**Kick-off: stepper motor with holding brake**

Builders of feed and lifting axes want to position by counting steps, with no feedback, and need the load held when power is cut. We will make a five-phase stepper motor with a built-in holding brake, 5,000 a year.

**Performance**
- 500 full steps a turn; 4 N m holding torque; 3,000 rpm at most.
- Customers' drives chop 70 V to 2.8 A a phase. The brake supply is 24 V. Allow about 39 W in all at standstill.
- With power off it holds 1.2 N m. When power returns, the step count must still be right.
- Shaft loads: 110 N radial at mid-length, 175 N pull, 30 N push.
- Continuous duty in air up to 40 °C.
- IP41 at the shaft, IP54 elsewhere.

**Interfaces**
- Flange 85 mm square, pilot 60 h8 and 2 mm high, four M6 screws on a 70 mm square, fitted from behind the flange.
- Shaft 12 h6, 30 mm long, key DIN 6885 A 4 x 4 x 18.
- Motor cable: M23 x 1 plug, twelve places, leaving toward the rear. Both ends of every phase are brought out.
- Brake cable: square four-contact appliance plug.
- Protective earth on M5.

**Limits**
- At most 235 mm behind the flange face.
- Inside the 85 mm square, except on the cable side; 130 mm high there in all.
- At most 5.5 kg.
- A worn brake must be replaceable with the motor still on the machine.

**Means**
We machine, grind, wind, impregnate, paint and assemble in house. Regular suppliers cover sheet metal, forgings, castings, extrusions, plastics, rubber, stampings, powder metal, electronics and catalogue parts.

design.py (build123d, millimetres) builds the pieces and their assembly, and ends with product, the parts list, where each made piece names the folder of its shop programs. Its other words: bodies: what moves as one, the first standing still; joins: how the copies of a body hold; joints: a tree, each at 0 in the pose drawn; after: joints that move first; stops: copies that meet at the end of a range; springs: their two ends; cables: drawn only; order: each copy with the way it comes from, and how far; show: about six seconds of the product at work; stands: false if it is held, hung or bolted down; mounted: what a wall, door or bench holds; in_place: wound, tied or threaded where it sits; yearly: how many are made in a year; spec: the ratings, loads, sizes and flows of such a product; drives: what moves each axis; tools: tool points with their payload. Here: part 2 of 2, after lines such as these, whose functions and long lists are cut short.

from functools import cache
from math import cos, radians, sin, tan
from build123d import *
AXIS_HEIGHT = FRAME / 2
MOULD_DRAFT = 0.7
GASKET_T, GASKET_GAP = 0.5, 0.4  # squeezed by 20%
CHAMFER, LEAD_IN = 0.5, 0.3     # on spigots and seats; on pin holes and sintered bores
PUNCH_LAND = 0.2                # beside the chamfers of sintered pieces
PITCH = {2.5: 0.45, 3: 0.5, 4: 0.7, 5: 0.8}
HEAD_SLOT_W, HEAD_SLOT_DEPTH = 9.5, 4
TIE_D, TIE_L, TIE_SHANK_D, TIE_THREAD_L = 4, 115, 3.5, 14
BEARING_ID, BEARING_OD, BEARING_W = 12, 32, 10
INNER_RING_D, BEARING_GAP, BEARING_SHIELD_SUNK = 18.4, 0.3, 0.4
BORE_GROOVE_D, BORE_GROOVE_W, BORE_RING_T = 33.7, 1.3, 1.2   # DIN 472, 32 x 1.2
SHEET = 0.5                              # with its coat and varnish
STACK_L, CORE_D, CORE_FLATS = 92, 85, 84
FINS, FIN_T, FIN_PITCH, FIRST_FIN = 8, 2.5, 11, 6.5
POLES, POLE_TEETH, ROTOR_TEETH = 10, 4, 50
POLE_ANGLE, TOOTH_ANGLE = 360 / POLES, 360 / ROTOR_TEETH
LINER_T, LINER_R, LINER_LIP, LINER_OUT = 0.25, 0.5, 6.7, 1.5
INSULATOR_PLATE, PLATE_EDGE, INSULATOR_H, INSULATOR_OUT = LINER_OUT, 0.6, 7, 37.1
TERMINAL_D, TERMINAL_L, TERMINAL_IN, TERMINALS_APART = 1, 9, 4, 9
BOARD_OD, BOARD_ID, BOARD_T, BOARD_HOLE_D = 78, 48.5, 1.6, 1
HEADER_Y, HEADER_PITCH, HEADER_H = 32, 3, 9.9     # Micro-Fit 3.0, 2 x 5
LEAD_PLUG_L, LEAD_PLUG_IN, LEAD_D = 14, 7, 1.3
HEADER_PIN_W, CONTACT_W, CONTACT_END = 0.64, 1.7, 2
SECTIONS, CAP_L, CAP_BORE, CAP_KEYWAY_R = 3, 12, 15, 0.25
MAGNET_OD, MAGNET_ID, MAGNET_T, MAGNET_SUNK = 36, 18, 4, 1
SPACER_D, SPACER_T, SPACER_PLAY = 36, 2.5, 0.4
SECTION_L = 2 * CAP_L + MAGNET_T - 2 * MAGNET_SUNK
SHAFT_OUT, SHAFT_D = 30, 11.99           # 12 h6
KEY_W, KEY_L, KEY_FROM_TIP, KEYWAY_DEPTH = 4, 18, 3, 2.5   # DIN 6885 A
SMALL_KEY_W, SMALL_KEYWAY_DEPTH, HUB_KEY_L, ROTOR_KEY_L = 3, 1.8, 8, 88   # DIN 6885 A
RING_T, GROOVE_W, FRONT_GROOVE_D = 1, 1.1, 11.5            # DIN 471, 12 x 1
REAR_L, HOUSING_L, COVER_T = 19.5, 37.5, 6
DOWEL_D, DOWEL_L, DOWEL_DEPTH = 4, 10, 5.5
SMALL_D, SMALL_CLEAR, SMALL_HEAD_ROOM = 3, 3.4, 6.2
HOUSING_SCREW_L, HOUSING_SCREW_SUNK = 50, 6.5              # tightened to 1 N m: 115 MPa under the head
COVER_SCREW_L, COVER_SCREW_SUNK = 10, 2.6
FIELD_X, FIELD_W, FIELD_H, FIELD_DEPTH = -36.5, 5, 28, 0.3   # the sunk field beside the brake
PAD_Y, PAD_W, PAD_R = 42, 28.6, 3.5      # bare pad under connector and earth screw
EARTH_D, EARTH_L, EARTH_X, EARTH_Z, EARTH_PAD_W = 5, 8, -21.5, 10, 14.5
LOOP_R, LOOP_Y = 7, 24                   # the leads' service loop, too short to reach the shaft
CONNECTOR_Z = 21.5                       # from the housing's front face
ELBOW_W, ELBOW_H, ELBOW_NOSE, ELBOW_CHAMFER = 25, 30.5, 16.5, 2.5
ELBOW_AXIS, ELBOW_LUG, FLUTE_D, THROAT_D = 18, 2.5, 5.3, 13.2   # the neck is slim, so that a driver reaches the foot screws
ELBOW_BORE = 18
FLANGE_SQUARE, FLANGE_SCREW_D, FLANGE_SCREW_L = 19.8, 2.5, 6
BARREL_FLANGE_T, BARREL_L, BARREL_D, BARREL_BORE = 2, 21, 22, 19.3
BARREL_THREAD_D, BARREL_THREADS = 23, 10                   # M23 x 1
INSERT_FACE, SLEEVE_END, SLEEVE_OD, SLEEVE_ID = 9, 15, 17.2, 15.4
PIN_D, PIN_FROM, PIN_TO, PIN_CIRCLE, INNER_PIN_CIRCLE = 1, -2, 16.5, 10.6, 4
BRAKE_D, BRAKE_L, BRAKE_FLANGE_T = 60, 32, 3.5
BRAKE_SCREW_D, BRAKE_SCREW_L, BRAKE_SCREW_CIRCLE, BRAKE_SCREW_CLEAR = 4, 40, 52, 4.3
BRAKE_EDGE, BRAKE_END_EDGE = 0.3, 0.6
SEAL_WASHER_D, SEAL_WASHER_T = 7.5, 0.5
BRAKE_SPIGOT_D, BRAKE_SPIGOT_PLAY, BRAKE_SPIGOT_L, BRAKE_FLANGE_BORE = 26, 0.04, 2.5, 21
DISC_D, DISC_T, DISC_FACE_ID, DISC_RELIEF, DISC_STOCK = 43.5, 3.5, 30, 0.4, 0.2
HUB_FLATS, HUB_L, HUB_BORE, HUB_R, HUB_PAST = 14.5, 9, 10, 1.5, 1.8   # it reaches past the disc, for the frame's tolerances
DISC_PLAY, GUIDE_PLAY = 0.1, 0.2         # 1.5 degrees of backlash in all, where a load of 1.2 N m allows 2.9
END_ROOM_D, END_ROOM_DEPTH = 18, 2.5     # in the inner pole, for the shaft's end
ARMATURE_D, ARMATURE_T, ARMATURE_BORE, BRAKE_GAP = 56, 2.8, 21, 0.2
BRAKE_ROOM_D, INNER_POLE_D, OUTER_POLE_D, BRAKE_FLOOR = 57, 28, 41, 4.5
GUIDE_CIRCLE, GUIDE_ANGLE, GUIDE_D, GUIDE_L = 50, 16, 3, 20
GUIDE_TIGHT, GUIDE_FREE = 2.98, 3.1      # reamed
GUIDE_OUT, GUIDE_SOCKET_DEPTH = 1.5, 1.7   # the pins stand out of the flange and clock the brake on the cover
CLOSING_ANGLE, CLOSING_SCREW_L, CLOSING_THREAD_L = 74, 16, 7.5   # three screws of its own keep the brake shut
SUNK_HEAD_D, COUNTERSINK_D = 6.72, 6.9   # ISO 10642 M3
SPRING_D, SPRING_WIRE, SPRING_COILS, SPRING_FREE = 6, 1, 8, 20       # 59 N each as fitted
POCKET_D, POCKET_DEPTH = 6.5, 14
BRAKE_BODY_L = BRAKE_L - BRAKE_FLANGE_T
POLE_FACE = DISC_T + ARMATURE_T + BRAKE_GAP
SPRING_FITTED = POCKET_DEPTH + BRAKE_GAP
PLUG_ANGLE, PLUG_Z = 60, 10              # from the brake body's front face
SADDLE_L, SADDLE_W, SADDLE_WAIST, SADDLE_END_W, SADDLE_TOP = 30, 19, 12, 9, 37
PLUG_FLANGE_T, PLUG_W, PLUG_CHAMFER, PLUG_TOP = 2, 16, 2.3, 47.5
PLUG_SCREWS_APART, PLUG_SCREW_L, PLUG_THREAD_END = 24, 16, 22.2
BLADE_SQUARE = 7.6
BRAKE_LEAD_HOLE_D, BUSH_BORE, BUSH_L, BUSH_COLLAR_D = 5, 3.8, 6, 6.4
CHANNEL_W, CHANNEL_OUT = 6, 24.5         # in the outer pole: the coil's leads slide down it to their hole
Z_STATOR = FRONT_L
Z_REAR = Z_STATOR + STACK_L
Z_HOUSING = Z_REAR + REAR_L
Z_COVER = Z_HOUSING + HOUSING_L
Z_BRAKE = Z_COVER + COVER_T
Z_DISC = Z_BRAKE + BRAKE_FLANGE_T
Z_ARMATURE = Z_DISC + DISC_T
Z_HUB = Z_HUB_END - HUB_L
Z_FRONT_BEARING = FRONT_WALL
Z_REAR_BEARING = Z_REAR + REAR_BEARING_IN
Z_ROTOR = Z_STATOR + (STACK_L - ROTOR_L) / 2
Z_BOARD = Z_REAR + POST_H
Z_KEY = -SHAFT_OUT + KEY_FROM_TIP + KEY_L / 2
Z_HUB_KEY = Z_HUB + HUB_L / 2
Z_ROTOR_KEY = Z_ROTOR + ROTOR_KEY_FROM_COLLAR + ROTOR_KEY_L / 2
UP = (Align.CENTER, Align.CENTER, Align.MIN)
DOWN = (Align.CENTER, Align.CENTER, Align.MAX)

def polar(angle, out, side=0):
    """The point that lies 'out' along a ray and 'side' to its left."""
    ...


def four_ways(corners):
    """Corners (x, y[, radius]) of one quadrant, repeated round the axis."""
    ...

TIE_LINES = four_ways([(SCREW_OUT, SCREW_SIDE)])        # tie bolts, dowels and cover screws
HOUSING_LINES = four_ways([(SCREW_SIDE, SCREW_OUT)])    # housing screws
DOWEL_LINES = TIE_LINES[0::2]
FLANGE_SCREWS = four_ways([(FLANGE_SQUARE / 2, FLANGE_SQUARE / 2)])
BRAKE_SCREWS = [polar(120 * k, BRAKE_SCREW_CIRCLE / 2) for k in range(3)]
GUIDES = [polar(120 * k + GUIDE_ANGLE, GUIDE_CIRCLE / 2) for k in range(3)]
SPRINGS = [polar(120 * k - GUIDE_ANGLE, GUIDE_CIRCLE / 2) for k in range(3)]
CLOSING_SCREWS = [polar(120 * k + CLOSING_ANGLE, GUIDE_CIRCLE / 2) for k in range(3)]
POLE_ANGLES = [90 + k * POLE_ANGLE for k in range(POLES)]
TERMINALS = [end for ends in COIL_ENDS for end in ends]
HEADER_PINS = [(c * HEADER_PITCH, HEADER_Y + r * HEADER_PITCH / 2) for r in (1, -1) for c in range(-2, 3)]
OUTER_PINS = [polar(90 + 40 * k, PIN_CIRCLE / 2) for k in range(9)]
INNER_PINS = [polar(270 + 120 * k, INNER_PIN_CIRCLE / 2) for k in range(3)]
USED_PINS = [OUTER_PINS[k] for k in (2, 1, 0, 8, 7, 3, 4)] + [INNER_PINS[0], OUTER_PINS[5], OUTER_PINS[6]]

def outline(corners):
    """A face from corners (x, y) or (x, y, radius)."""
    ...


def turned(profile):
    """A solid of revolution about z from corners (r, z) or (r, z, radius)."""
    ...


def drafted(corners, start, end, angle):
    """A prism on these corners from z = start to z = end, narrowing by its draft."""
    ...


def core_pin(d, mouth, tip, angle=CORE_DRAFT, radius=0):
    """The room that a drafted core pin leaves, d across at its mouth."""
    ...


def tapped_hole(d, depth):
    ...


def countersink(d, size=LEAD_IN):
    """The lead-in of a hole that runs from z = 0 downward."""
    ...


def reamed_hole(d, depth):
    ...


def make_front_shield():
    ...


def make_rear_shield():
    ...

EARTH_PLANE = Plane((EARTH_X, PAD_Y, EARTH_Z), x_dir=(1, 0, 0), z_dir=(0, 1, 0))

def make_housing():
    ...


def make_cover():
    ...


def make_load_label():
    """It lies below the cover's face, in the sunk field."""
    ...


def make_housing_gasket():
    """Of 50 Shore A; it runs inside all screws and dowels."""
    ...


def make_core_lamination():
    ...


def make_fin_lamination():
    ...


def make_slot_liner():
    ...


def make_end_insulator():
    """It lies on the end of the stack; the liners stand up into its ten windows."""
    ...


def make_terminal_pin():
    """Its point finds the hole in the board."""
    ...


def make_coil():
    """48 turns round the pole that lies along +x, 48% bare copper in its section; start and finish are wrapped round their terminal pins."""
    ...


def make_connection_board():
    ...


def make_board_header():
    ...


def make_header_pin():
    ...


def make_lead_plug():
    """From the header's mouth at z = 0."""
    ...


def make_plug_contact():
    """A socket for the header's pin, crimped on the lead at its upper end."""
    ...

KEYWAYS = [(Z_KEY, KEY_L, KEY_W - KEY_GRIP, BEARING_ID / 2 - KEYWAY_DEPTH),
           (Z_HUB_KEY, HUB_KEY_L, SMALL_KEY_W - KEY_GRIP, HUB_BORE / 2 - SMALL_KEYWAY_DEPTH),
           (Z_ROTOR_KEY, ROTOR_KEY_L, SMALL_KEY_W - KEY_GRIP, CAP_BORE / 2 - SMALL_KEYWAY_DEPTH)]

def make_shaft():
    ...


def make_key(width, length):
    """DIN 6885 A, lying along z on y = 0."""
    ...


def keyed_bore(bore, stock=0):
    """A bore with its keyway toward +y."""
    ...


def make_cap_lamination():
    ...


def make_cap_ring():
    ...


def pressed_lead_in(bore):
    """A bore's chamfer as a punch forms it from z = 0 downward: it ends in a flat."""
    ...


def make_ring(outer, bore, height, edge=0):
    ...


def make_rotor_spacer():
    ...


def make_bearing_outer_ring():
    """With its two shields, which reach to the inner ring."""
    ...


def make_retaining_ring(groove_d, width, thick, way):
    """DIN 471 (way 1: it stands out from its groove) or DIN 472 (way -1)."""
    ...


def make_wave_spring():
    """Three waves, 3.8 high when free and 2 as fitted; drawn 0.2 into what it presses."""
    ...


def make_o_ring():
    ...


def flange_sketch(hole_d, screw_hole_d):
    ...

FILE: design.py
def make_connector_elbow():
    """It stands on z = 0 and faces -y."""
    half, screw, flute = ELBOW_W / 2, FLANGE_SQUARE / 2, FLUTE_D / 2
    mouth = Plane((0, -ELBOW_NOSE, ELBOW_AXIS), x_dir=(1, 0, 0), z_dir=(0, -1, 0))
    with BuildPart() as elbow:
        Box(ELBOW_W, ELBOW_W, ELBOW_H, align=UP)
        top = elbow.faces().sort_by(Axis.Z)[-1].edges().sort_by(Axis.Y)[1:]
        chamfer(top, ELBOW_CHAMFER)
        with BuildSketch():
            RectangleRounded(ELBOW_W, ELBOW_W, 2.6)
        extrude(amount=ELBOW_H, mode=Mode.INTERSECT)
        with BuildSketch(mouth):
            RectangleRounded(ELBOW_W, ELBOW_W, 2.6)
        extrude(amount=half - ELBOW_NOSE - 2)
        # Flutes over the four foot screws
        with BuildSketch(Plane.XY.offset(ELBOW_LUG)):
            with Locations(*[(s * (screw + 5), -screw) for s in (-1, 1)]):
                SlotCenterToCenter(10, FLUTE_D)
            with Locations(*[(s * (screw + 5), screw + 5) for s in (-1, 1)]):
                RectangleRounded(10 + FLUTE_D, 10 + FLUTE_D, flute)
        extrude(amount=ELBOW_H, mode=Mode.SUBTRACT)
        with BuildSketch(mouth):
            Circle(THROAT_D / 2 + 0.75)
        extrude(amount=-ELBOW_NOSE)
        # Way for the leads
        Cylinder(ELBOW_BORE / 2, ELBOW_H - 4, align=UP, mode=Mode.SUBTRACT)
        with BuildSketch(mouth):
            Circle(THROAT_D / 2)
        extrude(amount=-ELBOW_NOSE, mode=Mode.SUBTRACT)
        with BuildSketch(mouth):
            with Locations(*FLANGE_SCREWS):
                Circle(FLANGE_SCREW_D / 2)
        extrude(amount=half - ELBOW_NOSE - 1, mode=Mode.SUBTRACT)
        with Locations(*FLANGE_SCREWS):
            Cylinder(FLANGE_SCREW_D / 2 + 0.1, ELBOW_LUG, align=UP, mode=Mode.SUBTRACT)
    return elbow.part


def make_connector_gasket():
    with BuildPart() as gasket:
        extrude(flange_sketch(ELBOW_BORE, FLANGE_SCREW_D + 0.2), amount=GASKET_T)
    return gasket.part


def make_connector_barrel():
    crest, root, bore = BARREL_THREAD_D / 2, BARREL_THREAD_D / 2 - 0.55, BARREL_BORE / 2
    first = BARREL_L - BARREL_THREADS - 0.8
    thread = [p for k in range(BARREL_THREADS) for p in ((root, first + k), (crest, first + k + 0.4), (crest, first + k + 0.6))]
    with BuildPart() as barrel:
        extrude(flange_sketch(BARREL_BORE, FLANGE_SCREW_D + 0.2), amount=BARREL_FLANGE_T)
        add(turned([(bore, 0), (BARREL_D / 2, 0), (BARREL_D / 2, first - 0.3), *thread, (root, first + BARREL_THREADS), (root, BARREL_L - 0.3), (root - 0.3, BARREL_L), (bore, BARREL_L)]))
        # Inner sleeve with the slot that keys the cable plug
        add(turned([(SLEEVE_ID / 2, 1), (bore, 1), (bore, INSERT_FACE - 2), (SLEEVE_OD / 2, INSERT_FACE - 2), (SLEEVE_OD / 2, SLEEVE_END), (SLEEVE_ID / 2, SLEEVE_END)]))
        with Locations((0, SLEEVE_ID / 2, SLEEVE_END)):
            Box(1.8, 2.2, SLEEVE_END - INSERT_FACE, align=DOWN, mode=Mode.SUBTRACT)
    return barrel.part


def make_connector_insert():
    with BuildPart() as insert:
        with BuildSketch():
            Circle(SLEEVE_ID / 2)
            with Locations(*OUTER_PINS, *INNER_PINS):
                Circle(PIN_D / 2, mode=Mode.SUBTRACT)
        extrude(amount=INSERT_FACE)
        with BuildSketch(Plane.XY.offset(INSERT_FACE)):
            Circle(SLEEVE_ID / 2)
            Circle(SLEEVE_ID / 2 - 0.5, mode=Mode.SUBTRACT)
        extrude(amount=SLEEVE_END - INSERT_FACE - 0.3)
    return insert.part


def make_connector_pin():
    return turned([(0, PIN_FROM), (PIN_D / 2, PIN_FROM), (PIN_D / 2, PIN_TO - 0.5), (PIN_D / 5, PIN_TO), (0, PIN_TO)])


# ================================================================ brake
def brake_flange_profile():
    r, spigot, bore, c = BRAKE_D / 2, (BRAKE_SPIGOT_D - BRAKE_SPIGOT_PLAY) / 2, BRAKE_FLANGE_BORE / 2, BRAKE_EDGE
    return [(bore, -BRAKE_SPIGOT_L), (spigot - CHAMFER, -BRAKE_SPIGOT_L), (spigot, CHAMFER - BRAKE_SPIGOT_L), (spigot, 0), (r - c, 0), (r, c),
            (r, BRAKE_FLANGE_T - c), (r - c, BRAKE_FLANGE_T), (bore, BRAKE_FLANGE_T)]


def make_brake_flange():
    with BuildPart() as flange:
        add(turned(brake_flange_profile()))
        with Locations(*BRAKE_SCREWS):
            Cylinder(BRAKE_SCREW_CLEAR / 2, BRAKE_FLANGE_T, align=UP, mode=Mode.SUBTRACT)
        with Locations(*[(*p, BRAKE_FLANGE_T) for p in GUIDES]):
            Cylinder(GUIDE_FREE / 2, BRAKE_FLANGE_T, align=DOWN, mode=Mode.SUBTRACT)
            add(countersink(GUIDE_FREE), mode=Mode.SUBTRACT)
        with Locations(*[Location((*p, 0), (180, 0, 0)) for p in CLOSING_SCREWS]):
            CounterSinkHole(SMALL_CLEAR / 2, COUNTERSINK_D / 2, BRAKE_FLANGE_T, 90)
    return flange.part


PLUG_PLANE = Plane((0, 0, PLUG_Z), x_dir=(*polar(PLUG_ANGLE - 90, 1), 0), z_dir=(*polar(PLUG_ANGLE, 1), 0))
PLUG_SCREWS = [(s * PLUG_SCREWS_APART / 2, 0) for s in (-1, 1)]
GUIDE_DEPTH = GUIDE_L - GUIDE_OUT - BRAKE_FLANGE_T - POLE_FACE
CHANNEL_END = PLUG_Z + CHANNEL_W / 2
CHANNEL = [polar(PLUG_ANGLE, (out - CHANNEL_W) / 2) for out in (OUTER_POLE_D, 2 * CHANNEL_OUT)]


def make_brake_body():
    r, room = BRAKE_D / 2, BRAKE_ROOM_D / 2
    with BuildPart() as body:
        add(turned([(0, POLE_FACE), (room, POLE_FACE), (room, BRAKE_EDGE), (room + BRAKE_EDGE, 0), (r, 0),
                    (r, BRAKE_BODY_L - BRAKE_END_EDGE), (r - BRAKE_END_EDGE, BRAKE_BODY_L), (0, BRAKE_BODY_L)]))
        with Locations((0, 0, POLE_FACE)):
            Cylinder(END_ROOM_D / 2, END_ROOM_DEPTH, align=UP, mode=Mode.SUBTRACT)
        with BuildSketch(Plane.XY.offset(POLE_FACE)):   # groove for the coil
            Circle(OUTER_POLE_D / 2)
            Circle(INNER_POLE_D / 2, mode=Mode.SUBTRACT)
        extrude(amount=BRAKE_BODY_L - BRAKE_FLOOR - POLE_FACE, mode=Mode.SUBTRACT)
        mouth = OUTER_POLE_D / 2
        add(turned([(mouth, POLE_FACE), (mouth + LEAD_IN, POLE_FACE), (mouth, POLE_FACE + LEAD_IN)]), mode=Mode.SUBTRACT)
        with BuildSketch(Plane.XY.offset(POLE_FACE)):   # channel for its leads
            SlotArc(Edge.make_line(*CHANNEL), CHANNEL_W)
        extrude(amount=CHANNEL_END - POLE_FACE, mode=Mode.SUBTRACT)
        with Locations(*BRAKE_SCREWS):
            Cylinder(BRAKE_SCREW_CLEAR / 2, BRAKE_BODY_L, align=UP, mode=Mode.SUBTRACT)
        with Locations(*[(*p, POLE_FACE) for p in SPRINGS]):
            Cylinder(POCKET_D / 2, POCKET_DEPTH, align=UP, mode=Mode.SUBTRACT)
        with Locations(*[Location((*p, POLE_FACE), (180, 0, 0)) for p in GUIDES]):
            add(reamed_hole(GUIDE_TIGHT, GUIDE_DEPTH), mode=Mode.SUBTRACT)
        with Locations(*[Location((*p, POLE_FACE), (180, 0, 0)) for p in CLOSING_SCREWS]):
            add(tapped_hole(SMALL_D, CLOSING_THREAD_L), mode=Mode.SUBTRACT)
        with Locations(PLUG_PLANE.location * Pos(0, 0, r)):
            Cylinder(BRAKE_LEAD_HOLE_D / 2, r - CHANNEL_OUT + CHANNEL_W / 2, align=DOWN, mode=Mode.SUBTRACT)
            with Locations(*PLUG_SCREWS):
                add(tapped_hole(SMALL_D, r - PLUG_THREAD_END), mode=Mode.SUBTRACT)
    return body.part


BRAKE_COIL_L = BRAKE_BODY_L - BRAKE_FLOOR - POLE_FACE - 0.5


def make_brake_coil():
    return make_ring(OUTER_POLE_D - 0.2, INNER_POLE_D + 0.2, BRAKE_COIL_L, CHAMFER)


ARMATURE_NOTCHES = ([(120 * k, BRAKE_SCREW_CIRCLE / 2, BRAKE_SCREW_D + 1) for k in range(3)]
                    + [(120 * k + GUIDE_ANGLE, GUIDE_CIRCLE / 2 - 0.1, GUIDE_D + GUIDE_PLAY) for k in range(3)]
                    + [(120 * k + CLOSING_ANGLE, GUIDE_CIRCLE / 2, SMALL_D + 1) for k in range(3)])


def make_brake_armature():
    with BuildPart() as armature:
        with BuildSketch():
            Circle(ARMATURE_D / 2)
            Circle(ARMATURE_BORE / 2, mode=Mode.SUBTRACT)
            for angle, out, width in ARMATURE_NOTCHES:   # past the screws, and on the guide pins
                with Locations(Location((*polar(angle, out + 3), 0), angle)):
                    SlotCenterToCenter(6, width, mode=Mode.SUBTRACT)
        extrude(amount=ARMATURE_T)
    return armature.part


def hub_square(grown=0):
    """The drive between hub and friction disc; a corner stands over the key."""
    with BuildSketch() as square:
        RectangleRounded(HUB_FLATS + 2 * grown, HUB_FLATS + 2 * grown, HUB_R + grown, rotation=45)
    return square.sketch


def friction_disc_moulding(stock):
    """With stock on both faces and in the square."""
    r, face, low, high = DISC_D / 2, DISC_FACE_ID / 2, -stock, DISC_T + stock
    web = DISC_T - 2 * DISC_RELIEF
    with BuildPart() as disc:
        add(turned([(0, DISC_RELIEF), (face - 1, DISC_RELIEF), (face, 0), (face + 0.5, low), (r, low), (r - 0.1, high), (face + 0.5, high), (face, DISC_T),
                    (face - 1, DISC_RELIEF + web), (0, DISC_RELIEF + web)]))
        extrude(hub_square(DISC_PLAY / 2 - stock), amount=DISC_T, dir=(0, 0, 1), mode=Mode.SUBTRACT)
    return disc.part


def make_friction_disc():
    with BuildPart() as disc:
        add(friction_disc_moulding(DISC_STOCK))
        Cylinder(DISC_D, DISC_T, align=UP, mode=Mode.INTERSECT)   # both faces are turned flat
        extrude(hub_square(DISC_PLAY / 2), amount=DISC_T, dir=(0, 0, 1), mode=Mode.SUBTRACT)   # the square is broached
    return disc.part


def make_brake_hub(stock=0):
    with BuildPart() as hub:
        extrude(hub_square(), amount=HUB_L - CHAMFER)
        with BuildSketch(Plane.XY.offset(HUB_L - CHAMFER)):   # lead-in for the friction disc
            add(hub_square(-PUNCH_LAND))
        extrude(amount=CHAMFER, taper=45)
        extrude(keyed_bore(HUB_BORE, stock), amount=HUB_L, mode=Mode.SUBTRACT)
        add(Rot(180, 0, 0) * pressed_lead_in(HUB_BORE), mode=Mode.SUBTRACT)
    return hub.part


def make_brake_spring():
    return make_ring(SPRING_D, SPRING_D - 2 * SPRING_WIRE, SPRING_FITTED)


def make_lead_bush():
    """Its collar lies on z = 0."""
    bore, r, collar = BUSH_BORE / 2, BRAKE_LEAD_HOLE_D / 2 - 0.05, BUSH_COLLAR_D / 2
    return turned([(bore, -BUSH_L), (r - LEAD_IN, -BUSH_L), (r, LEAD_IN - BUSH_L), (r, 0), (collar, 0), (collar, 0.8), (bore + CHAMFER, 0.8), (bore, 0.8 - CHAMFER)])


def saddle_corners(length, width, waist, end):
    half = [(length / 2, -end / 2, 1), (length / 2, end / 2, 1), (waist / 2, width / 2, 1), (-waist / 2, width / 2, 1)]
    return half + [(-x, -y, r) for x, y, r in half]


def make_plug_saddle():
    """Its top is z = 0; the underside is hollowed to the brake body."""
    depth = SADDLE_TOP - BRAKE_D / 2 + 5
    with BuildPart() as saddle:
        add(drafted(saddle_corners(SADDLE_L, SADDLE_W, SADDLE_WAIST, SADDLE_END_W), 0, -depth, 1))
        add(drafted(saddle_corners(17, SADDLE_W - 4.6, SADDLE_WAIST - 2, 8.4), 0, -depth, 1), mode=Mode.SUBTRACT)   # room for the leads
        with Locations(*PLUG_SCREWS):
            add(core_pin(SMALL_CLEAR + 0.2, 0, -depth, MOULD_DRAFT), mode=Mode.SUBTRACT)
        with Locations((0, 0, -SADDLE_TOP)):
            Cylinder(BRAKE_D / 2, 2 * SADDLE_W, rotation=(90, 0, 0), mode=Mode.SUBTRACT)
    return saddle.part


BLADES = [Location((*p, 0), 45 + 90 * k) for k, p in enumerate(four_ways([(BLADE_SQUARE / 2, BLADE_SQUARE / 2)]))]
PLUG_H = PLUG_TOP - SADDLE_TOP


def make_brake_plug():
    with BuildPart() as plug:
        extrude(outline(saddle_corners(SADDLE_L, SADDLE_W, SADDLE_WAIST, SADDLE_END_W)), amount=PLUG_FLANGE_T, dir=(0, 0, 1))
        with BuildSketch(Plane.XY.offset(PLUG_FLANGE_T)) as shroud:
            Rectangle(PLUG_W, PLUG_W)
            chamfer(shroud.vertices(), PLUG_CHAMFER)
            offset(amount=-1, kind=Kind.INTERSECTION, mode=Mode.SUBTRACT)
            with PolarLocations(PLUG_W / 2 - 1, 3, 0, 270):   # three ribs and a bar key the socket
                Circle(0.9)
            with Locations((0, 1.4 - PLUG_W / 2)):
                Rectangle(4.5, 1.4)
            Circle(3)
        extrude(amount=PLUG_H - PLUG_FLANGE_T)
        with Locations((0, 0, PLUG_H)):
            Cylinder(2.2, PLUG_H - 3, align=DOWN, mode=Mode.SUBTRACT)
        with Locations(*PLUG_SCREWS):
            Cylinder(SMALL_CLEAR / 2, PLUG_FLANGE_T, align=UP, mode=Mode.SUBTRACT)
        with Locations(*BLADES):
            Box(2.2, 0.6, PLUG_FLANGE_T, align=UP, mode=Mode.SUBTRACT)
    return plug.part


def make_plug_blade():
    with BuildPart() as blade:
        with BuildSketch(Plane.XZ):
            add(outline([(-1.1, -1), (1.1, -1), (1.1, PLUG_H - 0.3, 0.8), (-1.1, PLUG_H - 0.3, 0.8)]))
        extrude(amount=0.3, both=True)
    return blade.part


# ================================================================ standard fasteners
def shank(d, length):
    return [(0, -length), (0.38 * d, -length), (d / 2, 0.12 * d - length)]


def make_pan_screw(d, length, shank_d=0, thread_l=0):
    """ISO 7045 head with a cross recess; with shank_d, the thread is rolled on its end only."""
    head, high = {2.5: (5, 2.1), 3: (5.6, 2.4), 4: (8, 3.1), 5: (9.5, 3.7)}[d]
    neck = [(d / 2, thread_l - length), (shank_d / 2, thread_l - length + 0.5), (shank_d / 2, 0)] if shank_d else [(d / 2, 0)]
    with BuildPart() as screw:
        add(turned([*shank(d, length), *neck, (head / 2, 0), (head / 2, 0.8 * high, 0.45 * high), (0.22 * head, high), (0, high)]))
        for plane in (Plane.XZ, Plane.YZ):
            with BuildSketch(plane):
                add(outline([(-0.08 * head, 0.3 * high), (0.08 * head, 0.3 * high), (0.3 * head, high + 0.1), (-0.3 * head, high + 0.1)]))
            extrude(amount=0.06 * head, both=True, mode=Mode.SUBTRACT)
    return screw.part


def make_socket_screw(d, length):
    with BuildPart() as screw:
        add(turned([*shank(d, length), (d / 2, 0), (2.75, 0), (2.75, 0.9 * d), (2.5, d), (0, d)]))
        with BuildSketch(Plane.XY.offset(d)):
            RegularPolygon(1.25, 6, major_radius=False)
        extrude(amount=-0.55 * d, mode=Mode.SUBTRACT)
    return screw.part


def make_countersunk_screw(d, length):
    """ISO 10642, from the top of its head."""
    with BuildPart() as screw:
        add(turned([*shank(d, length), (d / 2, (d - SUNK_HEAD_D) / 2), (SUNK_HEAD_D / 2, 0), (0, 0)]))
        with BuildSketch():
            RegularPolygon(1, 6, major_radius=False)
        extrude(amount=-0.44 * d, mode=Mode.SUBTRACT)
    return screw.part


def make_slotted_screw(d, length):
    with BuildPart() as screw:
        add(turned([*shank(d, length), (d / 2, 0), (2.75, 0), (2.75, 2, 0.6), (0, 2)]))
        with Locations((0, 0, 2)):
            Box(6, 0.8, 0.9, align=DOWN, mode=Mode.SUBTRACT)
    return screw.part


def make_dowel(d, length):
    c = d / 10
    return turned([(0, 0), (d / 2 - c, 0), (d / 2, c), (d / 2, length - c), (d / 2 - c, length), (0, length)])


# ================================================================ assembly
MOTOR = Location(Plane((0, 0, AXIS_HEIGHT), x_dir=(0, 1, 0), z_dir=(1, 0, 0)))
OVER = Rot(180, 0, 0)
MIRRORWISE = Rot(0, 180, 0)              # turned over with its top still up


def at(z, place=(0, 0)):
    return MOTOR * Pos(*place, z)


def point(location, x=0, y=0, z=0):
    return [round(v, 3) for v in (location * Pos(x, y, z)).position]


def copies(name, count):
    return [f"{name}-{k + 1}" for k in range(count)]


SHEETS = [k * SHEET for k in range(round(STACK_L / SHEET))]
FIN_SHEETS = [z for z in SHEETS if 0 <= z - FIRST_FIN < FINS * FIN_PITCH and (z - FIRST_FIN) % FIN_PITCH < FIN_T]
CORE_SHEETS = [z for z in SHEETS if z not in FIN_SHEETS]
STACK = [f"Fin lamination-{FIN_SHEETS.index(z) + 1}" if z in FIN_SHEETS else f"Core lamination-{CORE_SHEETS.index(z) + 1}" for z in SHEETS]
SECTION_STARTS = [Z_ROTOR + k * (SECTION_L + SPACER_T) for k in range(SECTIONS)]
CAP_PLACES = [place for z in SECTION_STARTS for place in (at(z), at(z + SECTION_L) * MIRRORWISE)]
CAP_SHEETS = [z for z in SHEETS if z < CAP_L - MAGNET_SUNK]
RING_SHEETS = [z for z in SHEETS if CAP_L - MAGNET_SUNK <= z < CAP_L]
ROOF = at(Z_HOUSING + CONNECTOR_Z, (0, PAD_Y)) * Rot(-90, 0, 0)
ELBOW = ROOF * Pos(0, 0, GASKET_GAP)
MOUTH = ELBOW * Pos(0, -ELBOW_NOSE, ELBOW_AXIS) * Rot(90, 0, 0)
BARREL = MOUTH * Pos(0, 0, GASKET_GAP)
EARTH = at(Z_HOUSING) * EARTH_PLANE.location
SADDLE = at(Z_DISC) * PLUG_PLANE.location * Pos(0, 0, SADDLE_TOP)
SQUEEZE = (GASKET_T + GASKET_GAP) / 2
Z_PLUG = Z_BOARD + BOARD_T + HEADER_H

if __name__ == "__main__":
    core_lamination, fin_lamination = make_core_lamination(), make_fin_lamination()
    liner, insulator, coil = make_slot_liner(), make_end_insulator(), make_coil()
    cap_lamination, cap_ring = make_cap_lamination(), make_cap_ring()
    spacer, magnet = make_rotor_spacer(), make_ring(MAGNET_OD, MAGNET_ID, MAGNET_T, 0.2)
    inner_ring, outer_ring = make_ring(INNER_RING_D, BEARING_ID, BEARING_W), make_bearing_outer_ring()
    gasket, connector_gasket, pin, blade = make_housing_gasket(), make_connector_gasket(), make_connector_pin(), make_plug_blade()
    tie_bolt = make_pan_screw(TIE_D, TIE_L, TIE_SHANK_D, TIE_THREAD_L)
    housing_screw, cover_screw = make_socket_screw(SMALL_D, HOUSING_SCREW_L), make_pan_screw(SMALL_D, COVER_SCREW_L)
    flange_screw, brake_screw = make_pan_screw(FLANGE_SCREW_D, FLANGE_SCREW_L), make_pan_screw(BRAKE_SCREW_D, BRAKE_SCREW_L)
    terminal, header_pin, contact = make_terminal_pin(), make_header_pin(), make_plug_contact()
    closing_screw, seal_washer = make_countersunk_screw(SMALL_D, CLOSING_SCREW_L), make_ring(SEAL_WASHER_D, BRAKE_SCREW_D + 0.2, SEAL_WASHER_T)
    plug_screw, spring = make_slotted_screw(SMALL_D, PLUG_SCREW_L), make_brake_spring()
    dowel, guide_pin = make_dowel(DOWEL_D, DOWEL_L), make_dowel(GUIDE_D, GUIDE_L)

    assembly = Compound(children=[
        at(0) * make_front_shield(),  # Front shield-1
        *[at(Z_STATOR + z) * core_lamination for z in CORE_SHEETS],  # Core lamination
        *[at(Z_STATOR + z) * fin_lamination for z in FIN_SHEETS],  # Fin lamination
        *[at(Z_STATOR - LINER_OUT) * Rot(0, 0, k * POLE_ANGLE) * liner for k in range(POLES)],  # Slot liner
        at(Z_STATOR) * MIRRORWISE * insulator,  # End insulator-1
        at(Z_REAR) * insulator,  # End insulator-2
        *[at(Z_REAR + INSULATOR_H - TERMINAL_IN, p) * terminal for p in TERMINALS],  # Terminal pin
        *[at(Z_STATOR + STACK_L / 2) * Rot(0, 0, a) * coil for a in POLE_ANGLES],  # Coil
        at(Z_BOARD) * make_connection_board(),  # Connection board-1
        at(Z_BOARD + BOARD_T, (0, HEADER_Y)) * make_board_header(),  # Board header-1
        *[at(Z_BOARD + BOARD_T, p) * header_pin for p in HEADER_PINS],  # Header pin
        at(Z_PLUG, (0, HEADER_Y)) * make_lead_plug(),  # Lead plug-1
        *[at(Z_PLUG, p) * contact for p in HEADER_PINS],  # Plug contact
        at(Z_REAR) * make_rear_shield(),  # Rear shield-1
        *[at(HEAD_SLOT_DEPTH, p) * OVER * tie_bolt for p in TIE_LINES],  # Tie bolt
        at(0) * make_shaft(),  # Shaft-1
        at(Z_KEY, (0, KEYWAYS[0][3])) * make_key(KEY_W, KEY_L),  # Output key-1
        at(Z_ROTOR_KEY, (0, KEYWAYS[2][3])) * make_key(SMALL_KEY_W, ROTOR_KEY_L),  # Rotor key-1
        *[place * Pos(0, 0, z) * cap_lamination for place in CAP_PLACES for z in CAP_SHEETS],  # Rotor cap lamination
        *[place * Pos(0, 0, z) * cap_ring for place in CAP_PLACES for z in RING_SHEETS],  # Rotor cap ring
        *[at(z + CAP_L - MAGNET_SUNK) * magnet for z in SECTION_STARTS],  # Rotor magnet
        *[at(z - SPACER_T) * spacer for z in SECTION_STARTS[1:]],  # Rotor spacer
        *[at(z) * inner_ring for z in (Z_FRONT_BEARING, Z_REAR_BEARING)],  # Bearing inner ring
        *[at(z) * outer_ring for z in (Z_FRONT_BEARING, Z_REAR_BEARING)],  # Bearing outer ring
        at(Z_FRONT_BEARING + BEARING_W) * make_retaining_ring(BORE_GROOVE_D, 3.2, BORE_RING_T, -1),  # Bore retaining ring-1
        at(Z_FRONT_BEARING - RING_T) * make_retaining_ring(FRONT_GROOVE_D, 1.8, RING_T, 1),  # Shaft retaining ring-1
        at(Z_REAR_BEARING + BEARING_W) * make_wave_spring(),  # Wave spring-1
        at(Z_REAR_BEARING + BEARING_W / 2) * make_o_ring(),  # Bearing O-ring-1
        *[at(Z_REAR + REAR_L - DOWEL_L / 2, p) * dowel for p in DOWEL_LINES],  # Housing dowel
        *[at(z - SQUEEZE) * gasket for z in (Z_HOUSING + GASKET_GAP, Z_COVER)],  # Housing gasket
        at(Z_HOUSING) * make_housing(),  # Connection housing-1
        *[at(Z_HOUSING + HOUSING_L - HOUSING_SCREW_SUNK, p) * housing_screw for p in HOUSING_LINES],  # Housing screw
        at(Z_COVER) * make_cover(),  # Rear cover-1
        at(Z_BRAKE - FIELD_DEPTH, (FIELD_X, 0)) * make_load_label(),  # Load label-1

        *[at(Z_BRAKE - COVER_SCREW_SUNK, p) * cover_screw for p in TIE_LINES],  # Cover screw
        *[place * Pos(0, 0, -SQUEEZE) * connector_gasket for place in (ELBOW, BARREL)],  # Connector gasket
        ELBOW * make_connector_elbow(),  # Connector elbow-1
        BARREL * make_connector_barrel(),  # Connector barrel-1
        BARREL * make_connector_insert(),  # Connector insert-1
        *[BARREL * Pos(*p) * pin for p in USED_PINS],  # Connector pin
        *[place * Pos(*p, z) * flange_screw for place, z in ((ELBOW, ELBOW_LUG), (BARREL, BARREL_FLANGE_T)) for p in FLANGE_SCREWS],  # Connector screw
        EARTH * make_ring(10, 5.3, 0.5),  # Earth washer-1
        EARTH * Pos(0, 0, 0.5) * make_pan_screw(EARTH_D, EARTH_L),  # Earth screw-1
        at(Z_BRAKE) * make_brake_flange(),  # Brake flange-1
        at(Z_HUB_KEY, (0, KEYWAYS[1][3])) * make_key(SMALL_KEY_W, HUB_KEY_L),  # Hub key-1
        at(Z_HUB) * make_brake_hub(),  # Brake hub-1
        at(Z_DISC) * make_friction_disc(),  # Friction disc-1
        at(Z_ARMATURE) * make_brake_armature(),  # Brake armature-1
        at(Z_DISC) * make_brake_body(),  # Brake body-1
        at(Z_DISC + POLE_FACE + 0.5) * make_brake_coil(),  # Brake coil-1
        *[at(Z_ARMATURE + ARMATURE_T, p) * spring for p in SPRINGS],  # Brake spring
        *[at(Z_BRAKE - GUIDE_OUT, p) * guide_pin for p in GUIDES],  # Guide pin
        *[at(Z_BRAKE + (COUNTERSINK_D - SUNK_HEAD_D) / 2, p) * OVER * closing_screw for p in CLOSING_SCREWS],  # Closing screw
        *[at(Z_BRAKE + BRAKE_L, p) * seal_washer for p in BRAKE_SCREWS],  # Sealing washer
        *[at(Z_BRAKE + BRAKE_L + SEAL_WASHER_T, p) * brake_screw for p in BRAKE_SCREWS],  # Brake screw
        SADDLE * Pos(0, 0, BRAKE_D / 2 - SADDLE_TOP) * make_lead_bush(),  # Lead bush-1
        SADDLE * make_plug_saddle(),  # Plug saddle-1
        SADDLE * make_brake_plug(),  # Brake plug-1
        *[SADDLE * place * blade for place in BLADES],  # Plug blade
        SADDLE * Pos(0, 0, 3) * make_ring(4.4, SMALL_D, PLUG_H - 4),  # Plug nut-1
        *[SADDLE * Pos(*p, PLUG_FLANGE_T) * plug_screw for p in PLUG_SCREWS],  # Plug screw
    ])


# ================================================================ product
def made(folder, material, finish, **more):
    return {"folder": folder, "material": material, "finish": finish, **more}


def bought(name, material, finish, grams, **more):
    return {"bought": name, "material": material, "finish": finish, "grams": grams, **more}


def thread(male, d, start, end):
    return {"male": male, "d": d, "pitch": PITCH[d], "from": list(start), "to": list(end)}


def put(names, way, travel, **more):
    return {"put": [names] if isinstance(names, str) else list(names), "from": list(way), "travel": travel, **more}


def cap_copies(name, count):
    """The copies of a rotor sheet, cap by cap."""
    names = copies(name, count * len(CAP_PLACES))
    return [names[k:k + count] for k in range(0, len(names), count)]


def motor_lead(cavity, pin_place, colour):
    """From the lead plug through a service loop, which lets the plug come out of the housing, up through the roof and back into the connector's insert."""
    x, row = cavity[0], cavity[1] - HEADER_Y
    back = Z_PLUG + LEAD_PLUG_L - LEAD_PLUG_IN
    loop = back + HEADER_Y - LOOP_Y + LOOP_R
    return {"d": LEAD_D, "finish": f"{colour} plastic", "through": [
        ["frame", point(at(Z_PLUG + CONTACT_END), *cavity), REARWARD],
        ["frame", point(at(back), *cavity), REARWARD],
        ["frame", point(at(loop - LOOP_R + row), x, LOOP_Y), DOWNWARD],
        ["frame", point(at(loop), x, LOOP_Y - LOOP_R + row), REARWARD],
        ["frame", point(at(loop + LOOP_R - row), x, LOOP_Y), UPWARD],
        ["frame", point(at(Z_HOUSING + CONNECTOR_Z - row), 0.8 * x, PAD_Y + 2), UPWARD],
        ["frame", point(BARREL, *pin_place, -9), REARWARD],
        ["frame", point(BARREL, *pin_place, PIN_FROM), REARWARD]]}


def brake_lead(side):
    """From contact 1 or 2 down through the saddle, the body's wall and its channel to the coil."""
    inward, blade_at = [-v for v in PLUG_WAY], side * BLADE_SQUARE / 2
    return {"d": 1, "finish": "red plastic" if side > 0 else "blue plastic", "through": [
        ["frame", point(SADDLE, blade_at, blade_at, -1), inward],
        ["frame", point(SADDLE, side * 0.7, side * 0.7, BRAKE_D / 2 - SADDLE_TOP - 0.5), inward],
        ["frame", point(SADDLE, side * 0.7, side * 0.7, OUTER_POLE_D / 2 - SADDLE_TOP), inward]]}


REARWARD, FORWARD, UPWARD, DOWNWARD = [1, 0, 0], [-1, 0, 0], [0, 0, 1], [0, 0, -1]
LEAD_COLOURS = ["white", "brown", "green", "yellow", "grey", "#e8a0b4", "blue", "red", "black", "#7a3fa0"]   # DIN 47100
PLUG_WAY = [0, *polar(PLUG_ANGLE, 1)]
PAINT, DARK_STEEL = "#26241f paint", "blackened steel"
CORE_STEEL = "electrical steel M400-50A"
RECEPTACLE = "M23 angled receptacle, 12 poles with 10 pins, 160 V 8 A"
HEADER, LEAD_PLUG = "Micro-Fit 3.0 header 2 x 5, vertical, 5 A", "Micro-Fit 3.0 plug 2 x 5 with latch and crimp contacts, 5 A"
BEARING = "deep-groove ball bearing 6201-2Z C3, 12 x 32 x 10, shielded and greased for life"
BRAKE_PLUG = "square appliance plug, 4 poles with flange, 50 V 6 A"
MAGNETS, SPACERS = copies("Rotor magnet", SECTIONS), copies("Rotor spacer", SECTIONS - 1)
CAP_CORES, CAP_RINGS = cap_copies("Rotor cap lamination", len(CAP_SHEETS)), cap_copies("Rotor cap ring", len(RING_SHEETS))
CAPS = [core + rings for core, rings in zip(CAP_CORES, CAP_RINGS)]
SEATED_SHEETS = [name for core in CAP_CORES for name in core][int(GROOVE_W / SHEET):]   # the first lie over the collar's undercut
ROTOR_STACK = [name for k in range(SECTIONS) for name in (*CAP_CORES[2 * k], MAGNETS[k], *CAP_CORES[2 * k + 1][::-1], *SPACERS[k:k + 1])]
ROTOR_ORDER = [name for k in range(SECTIONS) for name in (f"@cap {2 * k + 1}", MAGNETS[k], f"@cap {2 * k + 2}", *SPACERS[k:k + 1])]
COILS, LINERS, PINS, CONNECTOR_SCREWS = copies("Coil", POLES), copies("Slot liner", POLES), copies("Connector pin", POLES), copies("Connector screw", 8)
TERMINAL_PINS = copies("Terminal pin", len(TERMINALS))

product = {
    "name": "Five-phase stepper motor with holding brake",
    "yearly": 5000,
    "pieces": {
        "Front shield": made("front_shield", "aluminium A380", PAINT),
        "Rear shield": made("rear_shield", "aluminium A380", PAINT),
        "Connection housing": made("connection_housing", "aluminium A380", PAINT),
        "Rear cover": made("rear_cover", "aluminium A380", PAINT),
        # The sheets are insulated by their coat and bonded with varnish; the baked stack is honed and painted as a whole, and each sheet lists its share of the honing
        "Core lamination": made("core_lamination", CORE_STEEL, PAINT),
        "Fin lamination": made("fin_lamination", CORE_STEEL, PAINT),
        "Slot liner": made("slot_liner", "PET", "white plastic", flexible=True),
        "End insulator": made("end_insulator", "PA6-GF30 V0", "#e8e2d0 plastic"),
        "Connection board": made("connection_board", "FR4", "green"),
        "Shaft": made("shaft", "stainless steel 303", "stainless steel"),
        # The caps are stacked in line by their teeth and bonded like the stator; each sheet lists its share of the cap's honing and the rotor's grinding
        "Rotor cap lamination": made("rotor_cap_lamination", CORE_STEEL, "steel"),
        "Rotor cap ring": made("rotor_cap_ring", CORE_STEEL, "steel"),
        "Rotor spacer": made("rotor_spacer", "aluminium 5052-H32", "aluminium"),
        "Housing gasket": made("housing_gasket", "rubber NBR", "grey rubber"),
        "Brake flange": made("brake_flange", "steel C45", DARK_STEEL),
        "Brake body": made("brake_body", "free-cutting steel 11SMnPb30", DARK_STEEL),
        "Brake armature": made("brake_armature", "steel DC01", DARK_STEEL),
        "Friction disc": made("friction_disc", "bakelite", "#5a4632 plastic"),
        "Brake hub": made("brake_hub", "sintered steel", "steel"),
        "Brake spring": made("brake_spring", "spring steel", "steel"),
        "Plug saddle": made("plug_saddle", "PA6-GF30", "black plastic"),
        "Coil": bought("enamelled copper wire 0.8 mm class F, 48 turns, 2.8 A, 0.36 ohm", "copper", "copper", 47),
        "Terminal pin": bought("barbed winding pin 1 x 9, tinned, pointed", "brass", "tin", 0.06),
        "Rotor magnet": bought("NdFeB ring magnet 36 x 18 x 4, N35SH, axial", "steel", "nickel", 23),
        "Board header": bought(HEADER, "PBT-GF30", "black plastic", 1.3),
        "Header pin": bought(HEADER, "brass", "tin", 0.04),
        "Lead plug": bought(LEAD_PLUG, "PA6", "black plastic", 1),
        "Plug contact": bought(LEAD_PLUG, "phosphor bronze", "tin", 0.1),
        "Bearing inner ring": bought(BEARING, "bearing steel 100Cr6", "steel", 11),
        "Bearing outer ring": bought(BEARING, "bearing steel 100Cr6", "steel", 27),
        "Bore retaining ring": bought("retaining ring DIN 472 32 x 1.2", "spring steel", DARK_STEEL, 2.5, flexible=True),
        "Shaft retaining ring": bought("retaining ring DIN 471 12 x 1", "spring steel", DARK_STEEL, 0.5, flexible=True),
        "Wave spring": bought("wave spring for a 32 bore, 31.4 x 24.6 x 0.4, free height 3.8, 89 N at 2", "spring steel", "steel", 0.9, flexible=True),
        "Bearing O-ring": {"bought": "ORING 31.5x1.5"},
        "Output key": bought("parallel key DIN 6885 A 4 x 4 x 18", "steel C45", DARK_STEEL, 2.1),
        "Hub key": bought("parallel key DIN 6885 A 3 x 3 x 8", "steel C45", "steel", 0.5),
        "Rotor key": bought("non-magnetic parallel key 3 x 3 x 88, form A, of key steel DIN 6880 in A4", "stainless steel 316", "stainless steel", 6.2),
        # All screws but the earth screw are set with thread locker; the stator's ends, the brake's joints and the saddle with sealant
        "Tie bolt": bought("tie bolt M4 x 115, cross-recess pan head, rolled thread", "steel", "zinc steel", 9.8,
                           threads=[thread(True, TIE_D, (0, 0, TIE_THREAD_L - TIE_L), (0, 0, -TIE_L))]),
        "Housing dowel": {"bought": "ISO2338 4x10"},
        "Housing screw": {"bought": "ISO4762 M3x50"},
        "Cover screw": {"bought": "ISO7045 M3x10", "finish": "zinc steel"},
        "Load label": bought("self-adhesive label 27.6 x 4.6 x 0.2, printed in two lines: HANGING LOAD / MAX. 1.2 N m", "PET", "yellow plastic", 0.04),
        "Connector gasket": bought("flat gasket for M23 flange, NBR 0.5", "rubber NBR", "black rubber", 0.2),
        "Connector elbow": bought(RECEPTACLE, "zinc", "nickel", 58, threads=[
            thread(False, FLANGE_SCREW_D, (x, -ELBOW_NOSE, ELBOW_AXIS + y), (x, -ELBOW_W / 2, ELBOW_AXIS + y)) for x, y in FLANGE_SCREWS]),
        "Connector barrel": bought(RECEPTACLE, "brass", "nickel", 26),
        "Connector insert": bought(RECEPTACLE, "PBT-GF30", "black plastic", 2.5),
        "Connector pin": bought(RECEPTACLE, "brass", "gold", 0.12),
        "Connector screw": {"bought": "ISO7045 M2.5x6", "finish": "zinc steel"},
        "Earth washer": {"bought": "DIN137 M5", "finish": "zinc steel"},
        "Earth screw": {"bought": "ISO7045 M5x8", "finish": "zinc steel"},
        "Brake coil": bought("potted magnet coil 24 V 11 W, 52 ohm, class F", "copper", "copper", 62),
        "Guide pin": {"bought": "ISO2338 3x20"},
        "Closing screw": {"bought": "ISO10642 M3x16"},
        "Sealing washer": bought("copper sealing washer 4.2 x 7.5 x 0.5", "copper", "copper", 0.14),
        "Brake screw": {"bought": "ISO7045 M4x40", "finish": "zinc steel"},
        "Lead bush": bought("insulating bush with collar 4.9 x 3.8 x 6", "PA6", "white plastic", 0.1),
        "Brake plug": bought(BRAKE_PLUG, "PA6-GF30", "black plastic", 2.2),
        "Plug blade": bought(BRAKE_PLUG, "brass", "tin", 0.12),
        "Plug nut": bought(BRAKE_PLUG, "brass", "brass", 0.4),
        "Plug screw": bought("slotted cheese head screw ISO 1207 M3 x 16", "steel", "zinc steel", 1.1,
                             threads=[thread(True, SMALL_D, (0, 0, 0), (0, 0, -PLUG_SCREW_L))]),
    },
    "bodies": {
        "frame": ["Front shield-1"],
        # The friction disc turns with the hub but floats along it, by half the gap when the brake lifts
        "rotor": ["Shaft-1", "Output key-1", "Rotor key-1", *ROTOR_STACK, *[name for rings in CAP_RINGS for name in rings], *copies("Bearing inner ring", 2),
                  "Shaft retaining ring-1", "Hub key-1", "Brake hub-1", "Friction disc-1"],
        "armature": ["Brake armature-1"],
    },
    "joins": [
        *[[a, b, "glue"] for a, b in zip(STACK, STACK[1:])],            # baked bonding varnish
        *[[name, "End insulator-2", "glue"] for name in COILS],         # impregnating varnish
        ["Connection board-1", "End insulator-2", "glue"],              # the same varnish, at the pegs
        *[[name, "End insulator-2", "press"] for name in TERMINAL_PINS],
        *[[COILS[k // 2], name, "solder"] for k, name in enumerate(TERMINAL_PINS)],
        *[[name, "Connection board-1", "solder"] for name in TERMINAL_PINS + copies("Header pin", POLES)],
        ["Lead plug-1", "Board header-1", "snap"],
        *[[name, "Shaft-1", "press"] for name in [*SEATED_SHEETS, *copies("Bearing inner ring", 2), "Brake hub-1"]],
        *[[a, b, "glue"] for a, b in zip(ROTOR_STACK, ROTOR_STACK[1:])],   # bonding varnish within the caps, epoxy between them
        *[[a, b, "glue"] for core, rings in zip(CAP_CORES, CAP_RINGS) for a, b in zip(core[-1:] + rings, rings)],
        *[[name, "Shaft-1", "press"] for name in ("Output key-1", "Rotor key-1", "Hub key-1")],
        # The O-ring is squeezed 17%: it keeps the rear bearing from turning, but lets it slide along
        ["Bearing O-ring-1", "Bearing outer ring-2", "press"],
        *[[name, "Rear shield-1", "press"] for name in copies("Housing dowel", 2)],
        *[[name, "Brake body-1", "press"] for name in copies("Guide pin", 3)],
        ["Brake coil-1", "Brake body-1", "glue"],
        ["Lead bush-1", "Brake body-1", "glue"],                        # set in with the coil's resin
        ["Load label-1", "Rear cover-1", "glue"],                       # its own adhesive
    ],
    "joints": [
        {"name": "shaft", "type": "hinge", "on": "frame", "moves": "rotor", "at": point(at(0)), "axis": REARWARD, "after": {"brake": BRAKE_GAP}},
        # The springs' 177 N hold 2.3 N m, and the rated 1.2 down to a friction of 0.19; the coil draws them back with 300 N when hot and 10% under its voltage
        {"name": "brake", "type": "slide", "on": "frame", "moves": "armature", "at": point(at(Z_ARMATURE)), "axis": REARWARD, "range": [0, BRAKE_GAP]},
    ],
    "stops": [
        {"joint": "brake", "at": 0, "between": ["Brake armature-1", "Friction disc-1"]},
        {"joint": "brake", "at": BRAKE_GAP, "between": ["Brake armature-1", "Brake body-1"]},
    ],
    "springs": [{"copy": name, "from": ["armature", point(at(Z_ARMATURE + ARMATURE_T, p))], "to": ["frame", point(at(Z_ARMATURE + ARMATURE_T + SPRING_FITTED, p))]}
                for name, p in zip(copies("Brake spring", 3), SPRINGS)],
    "drives": [
        # All coils act on all caps; 4 N m is the holding torque, which falls off toward 3000 rpm
        # The brake is rated 1.2 N m: that, not the motor's torque, is the most that may hang on the shaft when the power is cut
        {"joint": "shaft", "by": ["Coil-1", "Rotor cap lamination-1"], "rated": 4, "peak": 4, "speed": 18000, "brake": True},
    ],
    "tools": [{"on": "Shaft-1", "at": point(at(-SHAFT_OUT / 2)), "payload_kg": 11}],
    # Rails, both fused in the machine's cabinet, whose stop button cuts them together:
    #   70 V chopped to 2.8 A a phase: five-phase driver -> ten M23 pins (8 A) -> ten leads of 0.5 mm2 -> lead plug and header (5 A)
    #       -> connection board -> twenty terminal pins -> phases A to E, each two opposite coils in series.
    #   24 V 0.46 A: brake output, with its varistor -> brake plug contacts 1 and 2 -> two leads of 0.25 mm2 -> brake coil.
    #   Protective earth: the M5 screw on the housing's bare pad. There is no encoder, sensor or fan.
    "cables": [*[motor_lead(*lead) for lead in zip(HEADER_PINS, USED_PINS, LEAD_COLOURS)], brake_lead(-1), brake_lead(1)],
    "order": [
        {"group": "header", "steps": [{"put": ["Board header-1"]}, put(copies("Header pin", POLES), FORWARD, 12)]},
        # Receptacle, leads and lead plug are one harness, which is made and tested on the bench; its plug goes in first, through the housing's roof
        {"group": "lead plug", "steps": [{"put": ["Lead plug-1"]}, put(copies("Plug contact", POLES), REARWARD, 16)]},
        {"group": "board", "steps": [{"put": ["Connection board-1"]}, put("@header", REARWARD, 10)]},
        {"group": "stator", "steps": [
            {"put": STACK[:1]}, *[put(name, REARWARD, 1) for name in STACK[1:]],
            put(LINERS, REARWARD, 95), put("End insulator-1", FORWARD, 4), put("End insulator-2", REARWARD, 4), put(TERMINAL_PINS, REARWARD, 10),
            {"put": COILS, "in_place": "wound"}, put("@board", REARWARD, 10)]},
        *[{"group": f"cap {k + 1}", "steps": [{"put": cap[:1]}, *[put(name, FORWARD if k % 2 else REARWARD, 1) for name in cap[1:]]]} for k, cap in enumerate(CAPS)],
        {"group": "rotor", "steps": [
            {"put": ["Shaft-1"]}, put("Rotor key-1", UPWARD, 6), *[put(name, REARWARD, 165) for name in ROTOR_ORDER],
            put(["Bearing inner ring-2", "Bearing outer ring-2"], REARWARD, 72),
            put("Hub key-1", UPWARD, 6), put("Brake hub-1", REARWARD, 15)]},   # pressed with the shaft standing on its tip, so that no bearing takes the load
        {"group": "rear shield", "steps": [
            {"put": ["Rear shield-1"]}, put(copies("Housing dowel", 2), REARWARD, 10), put("Wave spring-1", FORWARD, 22), put("Bearing O-ring-1", FORWARD, 15)]},
        {"group": "barrel", "steps": [{"put": ["Connector barrel-1"]}, put("Connector insert-1", FORWARD, 18), put(PINS, FORWARD, 20)]},
        {"group": "receptacle", "steps": [
            {"put": ["Connector elbow-1"]}, put("Connector gasket-2", REARWARD, 5), put("@barrel", REARWARD, 10), put(CONNECTOR_SCREWS[4:], REARWARD, 28)]},
        {"group": "plug", "steps": [{"put": ["Brake plug-1"]}, put(copies("Plug blade", 4) + ["Plug nut-1"], PLUG_WAY, 14)]},
        # The brake is built mouth up, shut with its disc on a centring mandrel, and tested before it comes to the motor
        {"group": "brake", "steps": [
            {"put": ["Brake body-1"]}, put("Lead bush-1", PLUG_WAY, 12), put("Brake coil-1", FORWARD, 26), put(copies("Guide pin", 3), FORWARD, 16),
            put("Plug saddle-1", PLUG_WAY, 10), put("@plug", PLUG_WAY, 10), put(copies("Plug screw", 2), PLUG_WAY, 26),
            put(copies("Brake spring", 3), FORWARD, 26), put("Brake armature-1", FORWARD, 14), put("Friction disc-1", FORWARD, 10),
            put("Brake flange-1", FORWARD, 8), put(copies("Closing screw", 3), FORWARD, 20)]},
        {"group": "front end", "steps": [
            {"put": ["Front shield-1"]}, put(["Bearing inner ring-1", "Bearing outer ring-1"], REARWARD, 20), put("Bore retaining ring-1", REARWARD, 10),
            put("@rotor", REARWARD, 55), put("Shaft retaining ring-1", FORWARD, 36)]},
        {"put": ["@stator"]},
        put("@front end", FORWARD, 175),
        put("@rear shield", REARWARD, 80),
        put(copies("Tie bolt", 4), FORWARD, 125),
        put("Housing gasket-1", REARWARD, 56),
        put("Connection housing-1", REARWARD, 56),
        put(copies("Housing screw", 4), REARWARD, 60),
        {"put": ["@lead plug"], "path": [[Z_HOUSING + CONNECTOR_Z - Z_PLUG, 0, 0], [0, 0, 20]]},
        put("Connector gasket-1", UPWARD, 5),
        put("@receptacle", UPWARD, 5),
        put(CONNECTOR_SCREWS[:4], UPWARD, 36),
        put("Earth washer-1", UPWARD, 5),
        put("Earth screw-1", UPWARD, 12),
        put("Housing gasket-2", REARWARD, 25),
        put("Rear cover-1", REARWARD, 28),
        put(copies("Cover screw", 4), REARWARD, 15),
        put("Load label-1", REARWARD, 5),
        put("@brake", REARWARD, 25),
        put(copies("Sealing washer", 3), REARWARD, 3),
        put(copies("Brake screw", 3), REARWARD, 45),
        put("Output key-1", UPWARD, 6),
    ],
    "show": [
        {"move": {"brake": BRAKE_GAP}, "seconds": 0.4},
        *[{"move": {"shaft": 90 * k}, "seconds": 0.6} for k in range(1, 5)],
        {"move": {"shaft": -360}, "seconds": 2.4},
        {"move": {"brake": 0}, "seconds": 0.4},
    ],
    "stands": False,
    "mounted": ["Front shield-1"],
    "spec": {
        # 39 W is what winding (28) and brake coil (11) draw at standstill
        "size": [239, 85, 115], "grams": 4570, "volts": 70, "watts": 39, "ip": 41,
        "mates": [["Front shield-1", "holes 70"]],
        "loads": [{"on": "Shaft-1", "newtons": 110, "way": [0, 0, -1], "at": point(at(-SHAFT_OUT / 2))},
                  {"on": "Shaft-1", "newtons": 175, "way": FORWARD, "at": point(at(-SHAFT_OUT))},
                  {"joint": "shaft", "newton_metres": 4}],
    },
}
